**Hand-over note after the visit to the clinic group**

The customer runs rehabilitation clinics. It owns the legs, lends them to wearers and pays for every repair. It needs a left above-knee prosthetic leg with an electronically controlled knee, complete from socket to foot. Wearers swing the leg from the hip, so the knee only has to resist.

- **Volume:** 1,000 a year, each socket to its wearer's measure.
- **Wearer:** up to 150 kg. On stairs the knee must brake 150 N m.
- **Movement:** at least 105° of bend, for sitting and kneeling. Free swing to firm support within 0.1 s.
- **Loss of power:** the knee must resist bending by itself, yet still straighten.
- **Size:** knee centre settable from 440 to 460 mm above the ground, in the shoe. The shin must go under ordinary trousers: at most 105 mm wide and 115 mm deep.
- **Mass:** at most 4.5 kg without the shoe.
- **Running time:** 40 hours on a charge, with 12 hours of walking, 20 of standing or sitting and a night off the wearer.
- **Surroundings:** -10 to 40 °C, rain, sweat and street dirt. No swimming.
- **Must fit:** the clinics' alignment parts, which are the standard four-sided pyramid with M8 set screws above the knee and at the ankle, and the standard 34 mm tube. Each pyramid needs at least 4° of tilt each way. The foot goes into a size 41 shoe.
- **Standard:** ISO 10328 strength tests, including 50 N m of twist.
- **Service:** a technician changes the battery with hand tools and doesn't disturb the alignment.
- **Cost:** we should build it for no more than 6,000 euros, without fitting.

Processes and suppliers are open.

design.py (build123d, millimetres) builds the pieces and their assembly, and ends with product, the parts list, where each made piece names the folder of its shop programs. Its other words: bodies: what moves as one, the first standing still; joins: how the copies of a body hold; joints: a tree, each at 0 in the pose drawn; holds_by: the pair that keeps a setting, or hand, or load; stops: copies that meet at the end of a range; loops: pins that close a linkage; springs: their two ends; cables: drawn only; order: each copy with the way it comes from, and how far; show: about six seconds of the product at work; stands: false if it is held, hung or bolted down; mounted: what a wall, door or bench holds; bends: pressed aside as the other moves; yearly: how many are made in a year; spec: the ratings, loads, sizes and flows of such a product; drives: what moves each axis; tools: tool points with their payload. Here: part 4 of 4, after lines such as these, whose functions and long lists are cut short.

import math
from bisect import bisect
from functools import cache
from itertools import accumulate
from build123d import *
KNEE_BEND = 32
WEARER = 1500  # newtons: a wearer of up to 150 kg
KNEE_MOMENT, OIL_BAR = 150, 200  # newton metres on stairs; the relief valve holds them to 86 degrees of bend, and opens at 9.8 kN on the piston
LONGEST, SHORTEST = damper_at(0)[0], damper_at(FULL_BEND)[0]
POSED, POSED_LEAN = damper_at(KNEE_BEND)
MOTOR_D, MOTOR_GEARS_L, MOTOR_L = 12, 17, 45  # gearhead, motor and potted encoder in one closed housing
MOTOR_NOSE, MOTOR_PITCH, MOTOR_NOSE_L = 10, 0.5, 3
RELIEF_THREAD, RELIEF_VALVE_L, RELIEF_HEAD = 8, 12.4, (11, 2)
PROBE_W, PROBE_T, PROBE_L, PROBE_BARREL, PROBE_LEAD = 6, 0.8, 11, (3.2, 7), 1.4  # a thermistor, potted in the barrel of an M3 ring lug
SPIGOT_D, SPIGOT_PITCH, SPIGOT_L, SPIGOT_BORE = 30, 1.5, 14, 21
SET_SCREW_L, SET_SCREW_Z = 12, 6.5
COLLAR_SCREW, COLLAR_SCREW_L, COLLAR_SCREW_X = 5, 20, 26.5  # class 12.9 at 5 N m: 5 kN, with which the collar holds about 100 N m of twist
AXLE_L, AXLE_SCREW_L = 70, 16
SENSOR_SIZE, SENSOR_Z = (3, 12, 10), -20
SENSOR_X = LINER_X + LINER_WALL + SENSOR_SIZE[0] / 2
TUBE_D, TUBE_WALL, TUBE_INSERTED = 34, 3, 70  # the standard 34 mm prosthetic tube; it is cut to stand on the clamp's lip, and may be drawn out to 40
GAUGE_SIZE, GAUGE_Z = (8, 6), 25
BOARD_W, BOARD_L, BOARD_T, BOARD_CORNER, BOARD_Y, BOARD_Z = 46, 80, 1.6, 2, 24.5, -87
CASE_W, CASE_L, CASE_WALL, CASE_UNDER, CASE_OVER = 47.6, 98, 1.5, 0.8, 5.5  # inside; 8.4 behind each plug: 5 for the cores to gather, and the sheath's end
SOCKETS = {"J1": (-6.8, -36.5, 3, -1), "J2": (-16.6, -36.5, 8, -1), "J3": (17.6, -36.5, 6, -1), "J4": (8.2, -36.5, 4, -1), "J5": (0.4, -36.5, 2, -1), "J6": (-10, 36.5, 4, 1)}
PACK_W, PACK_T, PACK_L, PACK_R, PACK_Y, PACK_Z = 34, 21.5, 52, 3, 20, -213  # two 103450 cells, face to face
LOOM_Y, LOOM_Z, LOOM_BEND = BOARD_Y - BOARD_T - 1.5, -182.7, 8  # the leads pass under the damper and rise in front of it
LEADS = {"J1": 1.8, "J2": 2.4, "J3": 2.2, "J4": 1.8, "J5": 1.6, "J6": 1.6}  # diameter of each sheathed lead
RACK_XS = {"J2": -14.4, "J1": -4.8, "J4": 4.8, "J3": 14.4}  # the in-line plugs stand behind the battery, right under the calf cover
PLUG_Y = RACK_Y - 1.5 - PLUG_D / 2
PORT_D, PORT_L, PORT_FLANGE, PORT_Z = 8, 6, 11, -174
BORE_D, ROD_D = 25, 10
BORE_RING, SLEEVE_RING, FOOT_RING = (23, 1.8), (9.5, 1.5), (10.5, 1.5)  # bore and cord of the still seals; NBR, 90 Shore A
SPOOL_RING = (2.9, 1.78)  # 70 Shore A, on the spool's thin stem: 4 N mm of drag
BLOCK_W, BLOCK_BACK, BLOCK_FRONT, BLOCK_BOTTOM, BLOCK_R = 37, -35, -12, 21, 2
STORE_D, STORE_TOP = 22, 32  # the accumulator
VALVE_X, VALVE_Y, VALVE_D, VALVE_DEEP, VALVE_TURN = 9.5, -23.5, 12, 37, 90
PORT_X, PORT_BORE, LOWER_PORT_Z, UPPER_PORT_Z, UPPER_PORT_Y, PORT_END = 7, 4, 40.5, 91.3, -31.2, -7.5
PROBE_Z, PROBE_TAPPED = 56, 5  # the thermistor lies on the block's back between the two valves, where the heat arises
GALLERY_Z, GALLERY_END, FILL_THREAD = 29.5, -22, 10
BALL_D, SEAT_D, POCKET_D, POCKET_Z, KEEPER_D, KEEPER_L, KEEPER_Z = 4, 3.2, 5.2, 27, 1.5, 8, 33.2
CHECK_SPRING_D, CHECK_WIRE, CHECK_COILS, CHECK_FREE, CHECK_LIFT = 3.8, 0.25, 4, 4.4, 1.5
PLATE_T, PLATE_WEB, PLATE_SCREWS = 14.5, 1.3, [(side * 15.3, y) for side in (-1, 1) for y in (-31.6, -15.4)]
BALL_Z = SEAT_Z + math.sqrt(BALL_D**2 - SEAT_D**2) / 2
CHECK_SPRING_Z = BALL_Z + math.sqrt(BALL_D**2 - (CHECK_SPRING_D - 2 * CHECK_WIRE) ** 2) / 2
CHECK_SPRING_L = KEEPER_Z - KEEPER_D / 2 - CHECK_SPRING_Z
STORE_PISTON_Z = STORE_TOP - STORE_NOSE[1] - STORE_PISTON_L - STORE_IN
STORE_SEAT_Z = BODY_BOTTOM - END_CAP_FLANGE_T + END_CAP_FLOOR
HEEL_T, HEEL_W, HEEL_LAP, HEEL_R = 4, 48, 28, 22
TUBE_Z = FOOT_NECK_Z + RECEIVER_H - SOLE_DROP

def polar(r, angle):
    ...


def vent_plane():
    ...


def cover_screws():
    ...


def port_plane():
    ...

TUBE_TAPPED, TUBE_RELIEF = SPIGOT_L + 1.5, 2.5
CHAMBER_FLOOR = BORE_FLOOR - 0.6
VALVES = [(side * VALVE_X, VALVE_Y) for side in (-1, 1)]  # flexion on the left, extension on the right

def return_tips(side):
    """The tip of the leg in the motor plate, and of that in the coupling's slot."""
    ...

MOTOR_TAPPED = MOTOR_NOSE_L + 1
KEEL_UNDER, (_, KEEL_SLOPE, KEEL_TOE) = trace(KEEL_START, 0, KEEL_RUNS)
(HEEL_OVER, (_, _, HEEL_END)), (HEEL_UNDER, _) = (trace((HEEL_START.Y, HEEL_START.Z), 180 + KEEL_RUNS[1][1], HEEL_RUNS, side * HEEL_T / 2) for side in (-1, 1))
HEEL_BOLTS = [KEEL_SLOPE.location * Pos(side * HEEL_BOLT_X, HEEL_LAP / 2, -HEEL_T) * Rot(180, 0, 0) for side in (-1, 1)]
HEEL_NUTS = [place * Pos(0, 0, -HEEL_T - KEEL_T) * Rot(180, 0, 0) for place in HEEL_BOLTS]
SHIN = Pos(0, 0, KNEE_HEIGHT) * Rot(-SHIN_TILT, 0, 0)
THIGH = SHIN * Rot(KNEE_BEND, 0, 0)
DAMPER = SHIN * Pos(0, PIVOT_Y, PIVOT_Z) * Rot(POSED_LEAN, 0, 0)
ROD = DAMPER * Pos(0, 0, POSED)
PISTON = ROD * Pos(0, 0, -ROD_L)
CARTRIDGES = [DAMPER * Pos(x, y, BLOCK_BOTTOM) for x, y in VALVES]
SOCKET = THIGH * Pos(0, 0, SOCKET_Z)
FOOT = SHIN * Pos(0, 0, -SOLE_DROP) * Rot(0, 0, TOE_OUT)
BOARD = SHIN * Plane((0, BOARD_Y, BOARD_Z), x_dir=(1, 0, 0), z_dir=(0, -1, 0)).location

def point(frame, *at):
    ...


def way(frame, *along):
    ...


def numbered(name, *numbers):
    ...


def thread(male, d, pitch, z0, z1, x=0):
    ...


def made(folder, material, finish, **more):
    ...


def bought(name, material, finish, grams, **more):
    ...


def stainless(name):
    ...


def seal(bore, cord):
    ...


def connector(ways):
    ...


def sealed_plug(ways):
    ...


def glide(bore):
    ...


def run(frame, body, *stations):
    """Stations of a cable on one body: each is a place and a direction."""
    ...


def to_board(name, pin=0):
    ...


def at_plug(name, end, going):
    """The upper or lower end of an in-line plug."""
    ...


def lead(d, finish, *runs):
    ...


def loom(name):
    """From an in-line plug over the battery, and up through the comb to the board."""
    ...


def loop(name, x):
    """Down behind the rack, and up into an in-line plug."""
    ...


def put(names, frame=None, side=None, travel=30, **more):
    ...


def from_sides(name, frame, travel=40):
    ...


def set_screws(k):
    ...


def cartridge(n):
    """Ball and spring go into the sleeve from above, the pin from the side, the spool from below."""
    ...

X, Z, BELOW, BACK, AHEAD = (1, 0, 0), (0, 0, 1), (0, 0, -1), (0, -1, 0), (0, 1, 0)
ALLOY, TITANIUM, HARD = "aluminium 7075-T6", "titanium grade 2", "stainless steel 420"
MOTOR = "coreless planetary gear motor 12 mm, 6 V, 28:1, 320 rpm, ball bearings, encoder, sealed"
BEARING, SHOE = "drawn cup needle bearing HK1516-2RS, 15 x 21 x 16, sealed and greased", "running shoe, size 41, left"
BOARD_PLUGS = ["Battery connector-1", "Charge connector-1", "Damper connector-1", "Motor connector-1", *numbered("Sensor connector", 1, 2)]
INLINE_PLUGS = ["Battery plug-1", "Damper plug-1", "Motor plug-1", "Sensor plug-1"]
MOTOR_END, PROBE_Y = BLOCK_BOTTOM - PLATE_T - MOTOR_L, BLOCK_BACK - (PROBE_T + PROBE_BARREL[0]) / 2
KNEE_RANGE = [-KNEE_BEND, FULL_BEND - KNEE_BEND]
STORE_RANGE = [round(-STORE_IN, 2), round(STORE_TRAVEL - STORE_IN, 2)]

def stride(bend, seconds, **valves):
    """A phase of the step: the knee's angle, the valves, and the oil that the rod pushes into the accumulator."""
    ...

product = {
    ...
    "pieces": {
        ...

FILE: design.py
        "Extension spring": made("extension_spring", "stainless spring steel 301", "stainless steel"),
        "Motor plate": made("motor_plate", ALLOY, "aluminium", threads=[
            {"male": False, "d": MOTOR_NOSE, "pitch": MOTOR_PITCH, "from": [x, y, -PLATE_T], "to": [x, y, MOTOR_TAPPED - PLATE_T]} for x, y in VALVES]),
        "Main board": made("main_board", "FR4", "green"),
        "Board case": made("board_case", "PC-ABS V0", "black plastic"),
        "Board lid": made("board_lid", "PC-ABS V0", "black plastic"),
        "Battery holder": made("battery_holder", "PC-ABS V0", "black plastic"),
        "Plug rack": made("plug_rack", "rubber NBR", "black rubber"),
        "Cable comb": made("cable_comb", "rubber NBR", "black rubber"),
        "Tube clamp": made("tube_clamp", ALLOY, "black anodised"),
        "Sensor tube": made("sensor_tube", ALLOY, "black anodised", threads=[thread(False, SPIGOT_D, SPIGOT_PITCH, 0, TUBE_TAPPED)]),
        "Foot pyramid": made("foot_pyramid", HARD, "stainless steel"),
        "Heel wedge": made("heel_wedge", "rubber NR", "black rubber"),
        "Foot shell": made("foot_shell", "TPU", "#d9a583 plastic"),
        "Socket laminate": bought("woven carbon fibre tape, 50 mm, and cold-curing epoxy laminating resin", "carbon fibre in epoxy resin", "black gloss plastic", 185),
        "Silicone liner": bought("silicone liner for the thigh, 3 mm, with sealing lip", "silicone", "grey rubber", 330),
        "Suction valve": bought("socket expulsion valve, 16 mm", "PC", "white plastic", 6),
        "Set screw": stainless(f"ISO4026 M8x{SET_SCREW_L}"),
        "Collar screw": {"bought": f"ISO4762 M{COLLAR_SCREW}x{COLLAR_SCREW_L}", "material": "alloy steel 42CrMo4", "finish": "zinc steel"},  # class 12.9, in zinc flake
        "Bearing cup": bought(BEARING, "case-hardened sheet steel", "bright steel", 9),
        "Bearing needles": bought(BEARING, "bearing steel 100Cr6 needles in a steel cage", "bright steel", 6),
        "Angle magnet": bought("ring magnet 34 x 26 x 3.5, magnetised across, neodymium", "neodymium", "nickel", 10),
        "Circlip": bought("shaft circlip DIN 471 8 x 0.8, groove 7.6 x 0.9", "spring steel", "stainless steel", 0.24, flexible=True),
        "Cover screw": {**stainless("ISO10642 M3x6"), "finish": "blackened steel"},
        "Thrust washer": bought("polymer thrust washer 15 x 24 x 1", "acetal (POM)", "dark grey plastic", 0.4),
        "Axle screw": stainless(f"ISO10642 M6x{AXLE_SCREW_L}"),
        "Pivot bush": bought("wrapped composite bush 10 x 12 x 8", "mild steel strip with sintered bronze and PTFE lining", "tin-plated steel", 2.1),
        "Eye bush": bought("wrapped composite bush 8 x 10 x 12", "mild steel strip with sintered bronze and PTFE lining", "tin-plated steel", 2.54),
        "Bore ring": seal(*BORE_RING),
        "Piston seal": glide(BORE_D),
        "Relief valve": bought(f"screw-in pressure relief valve M8x1, opens at {OIL_BAR} bar, with sealing edge", "stainless steel 303", "stainless steel", 4,
                               threads=[thread(True, RELIEF_THREAD, 1, 0, STORE_TOP - CHAMBER_FLOOR)]),
        "Rod guide": bought("sintered bronze bush 10 x 16 x 10", "sintered bronze", "bronze", 8),
        "Rod seal": bought("hydraulic rod seal 10 x 16 x 4, polyurethane u-cup, 400 bar", "polyurethane 93 shore a", "blue", 0.5),
        "Wiper": bought("rod wiper seal 10 x 15 x 3, polyurethane", "polyurethane 93 shore a", "blue", 0.3),
        "Stop screw": stainless("ISO7380 M3x5"),
        "Guide band": bought("split piston guide ring 25 x 22 x 4, filled PTFE", "PTFE", "brown plastic", 1, flexible=True),
        "Accumulator ring": glide(STORE_D),
        "Sleeve foot ring": seal(*FOOT_RING),
        "Sleeve ring": seal(*SLEEVE_RING),
        "Spool ring": seal(*SPOOL_RING),
        "Check ball": {"bought": f"BALL {BALL_D}"},
        "Spring pin": bought("slotted spring pin ISO 8752 1.5 x 8, heavy duty", "spring steel", "steel", 0.07),
        "Stop pin": bought("slotted spring pin ISO 8752 1.5 x 12, heavy duty", "spring steel", "steel", 0.1),
        "Plate screw": stainless("ISO4762 M3x20"),
        "Valve motor": bought(MOTOR, "stainless steel 303", "stainless steel", 25, threads=[thread(True, MOTOR_NOSE, MOTOR_PITCH, 0, MOTOR_NOSE_L)]),
        "Valve motor shaft": bought(MOTOR, "stainless steel 303", "stainless steel", 0.5),
        "Port plug": bought("pull-type expander sealing plug 4 x 4.5, 500 bar", "mild steel S235", "blackened steel", 0.4),
        "Sealing ring": bought("flat sealing ring DIN 7603 10 x 13.5 x 1, copper, for M10", "copper", "copper", 0.6),
        "Fill plug": bought("screw plug DIN908 M10x1, steel, hexagon socket 5", "mild steel S235", "zinc steel", 7.3, threads=[thread(True, FILL_THREAD, 1, -1.5, -8)]),
        "Oil temperature sensor": bought("NTC thermistor 10 kohm in an M3 ring lug, potted, -40 to 125 C", "copper", "tin-plated copper", 1),
        "Sensor screw": stainless("ISO7380 M3x5"),
        "Vent membrane": bought("self-adhesive acoustic vent, 8 mm, waterproof membrane on polyester mesh, IP67", "fabric", "white fabric", 0.01),
        "Board screw": stainless("ISO7380 M2.5x8"),
        "Battery connector": connector(3),
        "Damper connector": connector(8),
        "Motor connector": connector(6),
        "Sensor connector": connector(4),
        "Charge connector": connector(2),
        "Battery plug": sealed_plug(3),
        "Damper plug": sealed_plug(8),
        "Motor plug": sealed_plug(6),
        "Sensor plug": sealed_plug(4),
        "Battery": bought("lithium-ion battery pack 2 x 103450, 7.4 V 2200 mAh, with protection and thermistor, sealed", "aluminium", "blue plastic", 82),
        "Holder screw": stainless("ISO7380 M3x8"),
        "Charge port": bought("magnetic charging socket, 2 poles, 12 V 1 A, sealed", "brass", "nickel", 2),
        "Angle sensor": bought("absolute magnetic angle sensor, off axis, 14 bit, 3.3 V, potted", "epoxy", "black plastic", 1),
        "Clamp screw": {"bought": "ISO4762 M5x16", "finish": "blackened steel"},
        "Load sensor": bought("strain gauge full bridge sensor 1000 ohm, 3.3 V, on a foil ring, sealed in silicone", "polyimide", "orange plastic", 1.5),
        "Keel": bought("forefoot blade of a carbon prosthetic foot, size 25, split toe, drilled, for wearers to 150 kg", "carbon fibre laminate", "black gloss plastic", 104),
        "Heel leaf": bought("heel blade of a carbon prosthetic foot, size 25, drilled, for wearers to 150 kg", "carbon fibre laminate", "black gloss plastic", 39),
        "Foot bolt": stainless("ISO7380 M8x16"),
        "Foot washer": stainless("ISO7089 M8"),
        "Heel bolt": stainless("ISO7380 M6x25"),
        "Heel washer": stainless("ISO7089 M6"),
        "Heel nut": stainless("ISO7040 M6"),
        "Sock": bought("ankle sock", "fabric", "#1c1f29 fabric", 18, prop=True),
        "Shoe upper": bought(SHOE, "fabric", "#3aa3a8 fabric", 70, prop=True),
        "Shoe midsole": bought(SHOE, "foam", "#e4e6ee foam", 90, prop=True),
        "Shoe outsole": bought(SHOE, "rubber", "#4f4a46 rubber", 75, prop=True),
    },
    "bodies": {
        "thigh": ["Socket-1", "Knee head-1"],
        "shin": [*(f"{name}-1" for name in (
            "Frame", "Calf cover", "Left ear liner", "Right ear liner", "Axle", "Main board", "Battery", "Battery holder", "Cable comb", "Charge port",
            "Board case", "Board lid", "Vent membrane", "Plug rack", "Angle sensor",
            "Tube clamp", "Sensor tube", "Load sensor", "Foot pyramid", "Keel", "Heel leaf", "Heel wedge", "Foot shell", "Sock", "Shoe upper", "Shoe midsole", "Shoe outsole")),
            *(f"{name}-{n}" for n in (1, 2) for name in (
                "Bearing needles", "Pivot insert", "Axle screw", "Side cap", "Stub shaft", "Holder screw", "Clamp screw", "Foot bolt", "Foot washer", "Heel bolt", "Heel nut")),
            *numbered("Heel washer", 1, 2, 3, 4), *numbered("Cover screw", 1, 2, 3, 4), *numbered("Board screw", 1, 2, 3, 4), "Receiver-2", *numbered("Set screw", 5, 6, 7, 8), *BOARD_PLUGS, *INLINE_PLUGS],
        "damper": [*(f"{name}-1" for name in ("Cylinder", "Gland", "Bore ring", "Rod guide", "Rod seal", "Wiper", "Flexion stop", "Accumulator spring", "End cap", "Motor plate", "Sealing ring", "Fill plug",
                                              "Relief valve", "Flexion spring", "Extension spring", "Oil temperature sensor", "Sensor screw")),
                   *(f"{name}-{n}" for n in (1, 2) for name in ("Pivot bush", "Stop screw", "Valve sleeve", "Sleeve foot ring", "Sleeve ring", "Spool ring", "Spring pin", "Stop pin", "Check spring",
                                                                "Valve motor", "Port plug")),
                   *numbered("Plate screw", 1, 2, 3, 4)],
        "rod": ["Piston rod-1", "Eye bush-1", "Piston-1", "Piston seal-1", "Guide band-1"],
        "accumulator": ["Accumulator piston-1", "Accumulator ring-1"],
        **{f"{name} spool": [f"Valve spool-{n}", f"Valve coupling-{n}", f"Valve motor shaft-{n}"] for n, name in enumerate(("flexion", "extension"), 1)},
        "lower check ball": ["Check ball-1"],
        "upper check ball": ["Check ball-2"],
    },
    "joins": [
        ["Socket anchor-1", "Socket-1", "glue"], ["Socket laminate-1", "Socket-1", "glue"], ["Socket cup-1", "Socket laminate-1", "glue"],
        ["Suction valve-1", "Socket-1", "glue"], ["Angle magnet-1", "Knee head-1", "glue"],
        ["Left ear liner-1", "Frame-1", "glue"], ["Right ear liner-1", "Frame-1", "glue"], ["Angle sensor-1", "Left ear liner-1", "glue"], ["Charge port-1", "Frame-1", "glue"],
        ["Tube clamp-1", "Frame-1", "glue"], ["Sensor tube-1", "Tube clamp-1", "clamp"], ["Load sensor-1", "Sensor tube-1", "glue"], ["Heel wedge-1", "Heel leaf-1", "glue"],
        ["Cable comb-1", "Frame-1", "glue"], ["Board case-1", "Frame-1", "glue"], ["Board lid-1", "Board case-1", "glue"], ["Vent membrane-1", "Board lid-1", "glue"],
        ["Plug rack-1", "Battery holder-1", "glue"], ["Foot shell-1", "Heel leaf-1", "snap"], *([name, "Plug rack-1", "snap"] for name in INLINE_PLUGS),
        # High-strength retainer in the three threads that only heat undoes; every other screw, the gland, the end cap, the relief valve and the motors take a medium threadlocker.
        ["Piston-1", "Piston rod-1", "glue"], ["Receiver-1", "Socket anchor-1", "glue"], ["Receiver-2", "Sensor tube-1", "glue"],
        ["Eye bush-1", "Piston rod-1", "press"], ["Rod guide-1", "Gland-1", "press"],
        *([f"{a}-{n}", b, "press"] for n in (1, 2) for a, b in (("Bearing cup", "Knee head-1"), ("Pivot bush", "Cylinder-1"), ("Spring pin", f"Valve sleeve-{n}"), ("Stop pin", "Motor plate-1"), ("Pivot insert", "Frame-1"))),
        *([f"Port plug-{n}", "Cylinder-1", "press"] for n in (1, 2)),  # they go in loose and are expanded
        *([f"{a}-{n}", b, "snap"] for n in (1, 2) for a, b in (("Bumper", "Knee head-1"), ("Side cap", "Frame-1"))),
        *([name, "Main board-1", "solder"] for name in BOARD_PLUGS),
    ],
    # Each pyramid coupling tilts 5 degrees each way, and the tube turns and slides in its clamp, until the prosthetist locks them; they are drawn locked
    "joints": [
        {"name": "knee", "type": "hinge", "on": "thigh", "moves": "shin", "at": point(SHIN, 0, 0, 0), "axis": [-1, 0, 0], "range": KNEE_RANGE, "holds_by": "load"},
        {"name": "damper pivot", "type": "hinge", "on": "shin", "moves": "damper", "at": point(DAMPER, 0, 0, 0), "axis": [1, 0, 0]},
        {"name": "piston", "type": "slide", "on": "damper", "moves": "rod", "at": point(PISTON, 0, 0, 0), "axis": way(DAMPER, *BELOW), "range": [round(POSED - LONGEST, 2), round(POSED - SHORTEST, 2)]},
        {"name": "accumulator", "type": "slide", "on": "damper", "moves": "accumulator", "at": point(DAMPER, 0, 0, STORE_PISTON_Z), "axis": way(DAMPER, *BELOW), "range": STORE_RANGE, "holds_by": "load"},
        # Each valve counts from where its spring leaves it: the flexion valve opens as it turns, the extension valve shuts.
        *({"name": f"{name} valve", "type": "hinge", "on": "damper", "moves": f"{name} spool", "at": point(place, 0, 0, 0), "axis": way(DAMPER, *axis), "range": [0, VALVE_TURN]}
          for name, place, axis in zip(("flexion", "extension"), CARTRIDGES, (BELOW, Z))),
        *({"name": f"{name} check", "type": "slide", "on": "damper", "moves": f"{name} check ball", "at": point(place, 0, 0, BALL_Z), "axis": way(DAMPER, *Z), "range": [0, CHECK_LIFT], "holds_by": "load"}
          for name, place in zip(("lower", "upper"), CARTRIDGES)),
    ],
    "loops": [{"between": ["rod", "thigh"], "at": point(ROD, 0, 0, 0), "axis": [1, 0, 0]}],
    "stops": [
        {"joint": "knee", "at": KNEE_RANGE[0], "between": ["Knee head-1", "Frame-1"]},
        {"joint": "knee", "at": KNEE_RANGE[1], "between": ["Knee head-1", "Flexion stop-1"]},
        {"joint": "accumulator", "at": STORE_RANGE[0], "between": ["Accumulator piston-1", "Cylinder-1"]},
        {"joint": "accumulator", "at": STORE_RANGE[1], "between": ["Accumulator piston-1", "End cap-1"]},
        *({"joint": f"{name} valve", "at": turn, "between": [f"Valve coupling-{n}", f"Stop pin-{n}"]} for n, name in enumerate(("flexion", "extension"), 1) for turn in (0, VALVE_TURN)),
        {"joint": "lower check", "at": 0, "between": ["Check ball-1", "Valve sleeve-1"]},
        {"joint": "upper check", "at": 0, "between": ["Check ball-2", "Valve sleeve-2"]},
    ],
    "bends": [["Bumper-1", "Frame-1"], ["Bumper-2", "Frame-1"]],
    "springs": [
        {"copy": "Accumulator spring-1", "from": ["damper", point(DAMPER, 0, 0, STORE_SEAT_Z)], "to": ["accumulator", point(DAMPER, 0, 0, STORE_PISTON_Z)]},
        *({"copy": f"Check spring-{n}", "from": ["damper", point(place, 0, 0, CHECK_SPRING_Z + CHECK_SPRING_L)], "to": [f"{name} check ball", point(place, 0, 0, CHECK_SPRING_Z)]}
          for n, name, place in zip((1, 2), ("lower", "upper"), CARTRIDGES)),
        *({"copy": f"{name.title()} spring-1", "from": ["damper", point(place, *return_tips(side)[0])], "to": [f"{name} spool", point(place, *return_tips(side)[1])]}
          for side, name, place in zip((1, -1), ("flexion", "extension"), CARTRIDGES)),
    ],
    "tools": [{"on": "Keel-1", "at": point(FOOT * KEEL_TOE.location, 12, 0, 0), "payload_kg": WEARER / 10}],
    # The wearer's hip moves the knee; only the two valves have motors. Each finds its zero at the stop pin, and works against 23 N mm of spring and 4 of seal at most.
    "drives": [{"joint": f"{name} valve", "by": [f"Valve motor-{n}", f"Valve motor shaft-{n}"], "rated": 0.04, "peak": 0.06, "speed": 1900, "brake": False}
               for n, name in enumerate(("flexion", "extension"), 1)],
    # Rails: VBAT 6.0 to 8.4 V, 1 A, from the battery through J1 and fuse F1; +3V3, 100 mA, from regulator U2; VIN 12 V, 0.3 A, from the charge port through J5 to charger U6;
    # +3V3S, 20 mA, through switch Q3, feeds encoders, strain bridge, amplifier and angle sensor only while they are read.
    # Flexion motor: bridge A of U3, J2. Extension motor: bridge B of U3, J3. U3 limits each to 0.45 A; its six cores also carry its encoder to processor U1.
    # Load sensor: J4, amplifier U5. Angle sensor: J6, read by U1. The motion sensor U4 is on the board.
    # Oil temperature sensor: two more cores of J2, read by U1, which trims both valves to the oil's viscosity, beeps at 70 C, and from 80 C holds the knee stiff until it has cooled.
    # Charge: 112 mA in walking (motors 90, sensors 15, processor 7); 8 mA standing or sitting, when the springs hold the valves; 1 mA taken off.
    # 40 h with 12 h of walking, 20 h at rest and a night take 1510 of the pack's 2200 mAh.
    # J1 to J6 lie in the sealed case. Battery (three cores), damper and load sensor (four) part at the in-line plugs, which a finger reaches with the calf cover off.
    # There is no stop button, brake or fan: without power, processor, motor or lead the springs shut the flexion valve and open the other in 0.1 s, and the knee is stiff but straightens.
    "cables": [
        *(lead(LEADS[name], "black", loom(name)) for name in RACK_XS),
        *(lead(LEADS["J3"], "black", run(DAMPER, "damper", ((x, y, MOTOR_END), BELOW)), loop(name, x)) for name, (x, y) in zip(("J2", "J3"), VALVES)),
        lead(PROBE_LEAD, "white", run(DAMPER, "damper", ((0, PROBE_Y, PROBE_Z - PROBE_L), BELOW), ((-VALVE_X, PROBE_Y, GALLERY_Z), BELOW), ((-VALVE_X, PROBE_Y, BLOCK_BOTTOM - PLATE_T), BELOW),
                                      ((-VALVE_X, VALVE_Y - MOTOR_D / 2 - PROBE_LEAD, MOTOR_END + 10), BELOW)), loop("J2", -VALVE_X - 2.5)),
        lead(LEADS["J1"], "red", run(SHIN, "shin", ((0, PACK_Y - 5, PACK_Z + PACK_L / 2), Z), ((0, PACK_Y - 11, PACK_Z + PACK_L / 2 + 6), BACK), ((0, PLUG_Y, LOOM_Z), BACK),
                                     ((0, PLUG_Y - LOOM_BEND, LOOM_Z - LOOM_BEND), BELOW)), loop("J1", 0)),
        lead(LEADS["J5"], "red", run(SHIN * port_plane().location, "shin", ((0, 0, -PORT_L), BELOW)), run(SHIN, "shin", ((SOCKETS["J5"][0], LOOM_Y, PORT_Z + 7), Z), to_board("J5"))),
        # The load sensor's spare length lies coiled in the tube.
        lead(LEADS["J4"], "grey", run(SHIN, "shin", ((0, 2 - TUBE_D / 2 + TUBE_WALL, TUBE_Z + GAUGE_Z + GAUGE_SIZE[1] / 2), Z),
                                      *(((*polar(9, 90 * k), TUBE_Z + GAUGE_Z + 18 + 6 * k), (*polar(14, 90 * k + 90), 6)) for k in range(8)), at_plug("J4", -1, Z))),
        lead(LEADS["J6"], "grey", run(SHIN, "shin", ((-SENSOR_X, SENSOR_SIZE[1] / 2, SENSOR_Z - 3), AHEAD), ((-SENSOR_X, 18, SENSOR_Z - 4), AHEAD), ((5.5 - SENSOR_X, 23.5, SENSOR_Z - 5), (5, 0, -1)),
                                      ((SOCKETS["J6"][0], LOOM_Y, BOARD_Z + CASE_L / 2 + 2 * CASE_WALL), BELOW), to_board("J6"))),
    ],
    "order": [
        put("Frame-1"),
        put("Tube clamp-1", SHIN, BELOW, 50),
        put("Charge port-1", SHIN * port_plane().location, Z, 15), put("Cable comb-1", SHIN, BACK, 60),
        {"group": "board", "steps": [put("Main board-1"), put(BOARD_PLUGS, BOARD, Z, 10)]},
        # All six leads are plugged into the board, and laid in case and comb, while the frame is still empty.
        put("Board case-1", SHIN, BACK, 70), put("@board", SHIN, BACK, 70), put(numbered("Board screw", 1, 2, 3, 4), SHIN, BACK, 70), put("Board lid-1", SHIN, BACK, 70),
        put("Vent membrane-1", SHIN, BACK, 70),
        {"group": "left liner", "steps": [put("Left ear liner-1"), put("Angle sensor-1", SHIN, (-1, 0, 0), 10)]},
        put("@left liner", SHIN, BACK, 60), put("Right ear liner-1", SHIN, BACK, 60),
        put("Battery-1", SHIN, BACK, 50), put("Battery holder-1", SHIN, BACK, 50), put(numbered("Holder screw", 1, 2), SHIN, BACK, 50), put("Plug rack-1", SHIN, BACK, 50),

        {"group": "knee unit", "steps": [
            put("Cylinder-1"), put(numbered("Port plug", 1, 2), DAMPER, BACK, 15), *from_sides("Pivot bush", DAMPER, 15), put("Relief valve-1", DAMPER, Z, 90),
            cartridge(1), put("@valve 1", DAMPER, BELOW, 80), cartridge(2), put("@valve 2", DAMPER, BELOW, 80),
            # Each coupling winds its spring before its flat is pushed up past the stop pin.
            {"group": "servos", "steps": [put("Motor plate-1"), put(numbered("Stop pin", 1, 2), DAMPER, Z, 15), put(["Flexion spring-1", "Extension spring-1"], DAMPER, BELOW, 20),
                                          put(numbered("Valve coupling", 1, 2), DAMPER, BELOW, 20), *(put([f"Valve motor-{n}", f"Valve motor shaft-{n}"], DAMPER, BELOW, 15) for n in (1, 2))]},
            put("@servos", DAMPER, BELOW, 45), put(numbered("Plate screw", 1, 2, 3, 4), DAMPER, BELOW, 55),
            {"group": "accumulator", "steps": [put("Accumulator piston-1"), put("Accumulator ring-1", DAMPER, Z, 15)]},
            put("@accumulator", DAMPER, BELOW, 55), put("Accumulator spring-1", DAMPER, BELOW, 45), put("End cap-1", DAMPER, BELOW, 25),
            {"group": "rod", "steps": [
                put("Piston rod-1"), put("Eye bush-1", DAMPER, X, 20),
                {"group": "gland", "steps": [put("Gland-1"), put("Rod seal-1", DAMPER, BELOW, 25), put("Rod guide-1", DAMPER, BELOW, 20), put("Bore ring-1", DAMPER, BELOW, 20),
                                             put("Wiper-1", DAMPER, Z, 10)]},
                put("@gland", DAMPER, BELOW, 70),
                {"group": "piston", "steps": [put("Piston-1"), put("Piston seal-1", DAMPER, BELOW, 15), put("Guide band-1", DAMPER, Z, 15)]}, put("@piston", DAMPER, BELOW, 20)]},
            # An M4 screw through the end cap draws the accumulator back by its reserve; the oil goes in under vacuum, rod out and both valves open; the screw comes out once the plug is tight.
            put("@rod", DAMPER, Z, 70), put("Sealing ring-1", DAMPER, BACK, 10), put("Fill plug-1", DAMPER, BACK, 20),
            put("Flexion stop-1", DAMPER, BACK, 45), put(numbered("Stop screw", 1, 2), DAMPER, Z, 15), put("Oil temperature sensor-1", DAMPER, BACK, 10), put("Sensor screw-1", DAMPER, BACK, 15),
            {"group": "head", "steps": [
                put("Knee head-1"), *(put([f"Bearing cup-{n}", f"Bearing needles-{n}"], THIGH, (side, 0, 0), 20) for n, side in ((1, -1), (2, 1))),
                *from_sides("Thrust washer", THIGH, 10), put("Angle magnet-1", THIGH, (-1, 0, 0), 10),
                put(numbered("Bumper", 1, 2), THIGH, BELOW, 20), put("Knee pyramid-1", THIGH, Z, 20), put("Collar screw-1", THIGH, BACK, 40)]},
            put("@head", THIGH, AHEAD, 40), put("Rod pin-1", THIGH, X, 55), *from_sides("Circlip", THIGH, 10)]},
        put("@knee unit", SHIN, BACK, 90), *from_sides("Stub shaft", SHIN),
        put("Axle-1", SHIN, X, 90),
        *from_sides("Pivot insert", SHIN), *from_sides("Axle screw", SHIN), *from_sides("Side cap", SHIN, 15),
        {"group": "foot and tube", "steps": [
            put("Keel-1"), put("Foot pyramid-1", FOOT, Z, 20), put(numbered("Foot washer", 1, 2), FOOT, BELOW, 10), put(numbered("Foot bolt", 1, 2), FOOT, BELOW, 30),
            {"group": "heel", "steps": [put("Heel leaf-1"), put("Heel wedge-1", FOOT, Z, 20)]}, put("@heel", FOOT, BELOW, 40),
            put(numbered("Heel washer", 1, 2), FOOT * HEEL_BOLTS[0], Z, 10), put(numbered("Heel bolt", 1, 2), FOOT * HEEL_BOLTS[0], Z, 35),
            put(numbered("Heel washer", 3, 4), FOOT * HEEL_NUTS[0], Z, 20), put(numbered("Heel nut", 1, 2), FOOT * HEEL_NUTS[0], Z, 20),
            put("Foot shell-1", turn={"at": point(FOOT, 0, 170, 45), "axis": way(FOOT, *X), "angle": 9}, path=[way(FOOT, *move) for move in ((0, 9, -2.2), (0, 93, 0), (0, 0, -70))]),
            # The receiver's thread seats at any angle, so it goes in first; the bridge is then bonded from above on an expanding mandrel, in line with two opposite set screws.
            {"group": "tube", "steps": [put("Sensor tube-1"), put("Receiver-2", SHIN, BELOW, 25), put("Load sensor-1", SHIN, Z, 95)]}, put("@tube", SHIN, Z, 40), *set_screws(1)]},
        put("@foot and tube", SHIN, BELOW, 80), put(numbered("Clamp screw", 1, 2), SHIN, X, 35),
        # The tube's lead comes up through the clamp; the four plugs are mated, the battery's last, and pressed into their rack.
        put(INLINE_PLUGS, SHIN, BACK, 50),
        put("Calf cover-1", SHIN, BACK, 70), *(put(f"Cover screw-{n}", SHIN * plane.location, Z, 15) for n, plane in enumerate(cover_screws(), 1)),
        {"group": "socket", "steps": [put("Socket-1"), put("Socket laminate-1", in_place="wound"), put("Socket anchor-1", THIGH, Z, 260), put("Socket cup-1", THIGH, BELOW, 25), put("Receiver-1", THIGH, BELOW, 25),
                                      put("Suction valve-1", SOCKET * vent_plane().location, Z, 15), put("Silicone liner-1", THIGH, Z, 240)]},
        put("@socket", THIGH, Z, 30), *set_screws(0),
        put("Sock-1", along="Foot shell-1"), put(["Shoe upper-1", "Shoe midsole-1", "Shoe outsole-1"], in_place="tied"),  # the wearer pulls sock and shoe on, and laces the shoe
    ],
    "show": [stride(KNEE_BEND, 0.2, flexion=90), stride(57, 0.4), stride(20, 0.5, extension=20), stride(0, 0.4, flexion=15, extension=45), stride(20, 0.7, extension=0), stride(4, 0.6),
             stride(4, 0.2, flexion=90), stride(57, 0.7), stride(57, 0.1, flexion=25), stride(110, 1.1), stride(KNEE_BEND, 1.2, flexion=0)],
    "stands": False,
    "mounted": ["Socket-1", "Silicone liner-1"],  # on the wearer's thigh
    "spec": {
        "grams": 3750,
        "volts": 7.4,
        "run_hours": 40,
        "loads": [{"on": "Keel-1", "newtons": WEARER, "way": way(SHIN, *Z), "at": point(FOOT * KEEL_TOE.location, 12, 0, 0)},
                  {"on": "Heel leaf-1", "newtons": WEARER, "way": way(SHIN, *Z), "at": point(FOOT * HEEL_END.location, 0, 0, HEEL_T / 2)},
                  {"joint": "knee", "newton_metres": KNEE_MOMENT}, {"in": "Cylinder-1", "bar": OIL_BAR}],
        "flows": [{"of": "hydraulic oil", "bar": OIL_BAR, "in": point(DAMPER, 0, 0, LOWER_PORT_Z), "out": point(DAMPER, 0, GALLERY_END + 6, GALLERY_Z),
                   "open": {"flexion valve": VALVE_TURN}, "shut": {"flexion valve": 0}, "bore": 1.2}],
    },
}
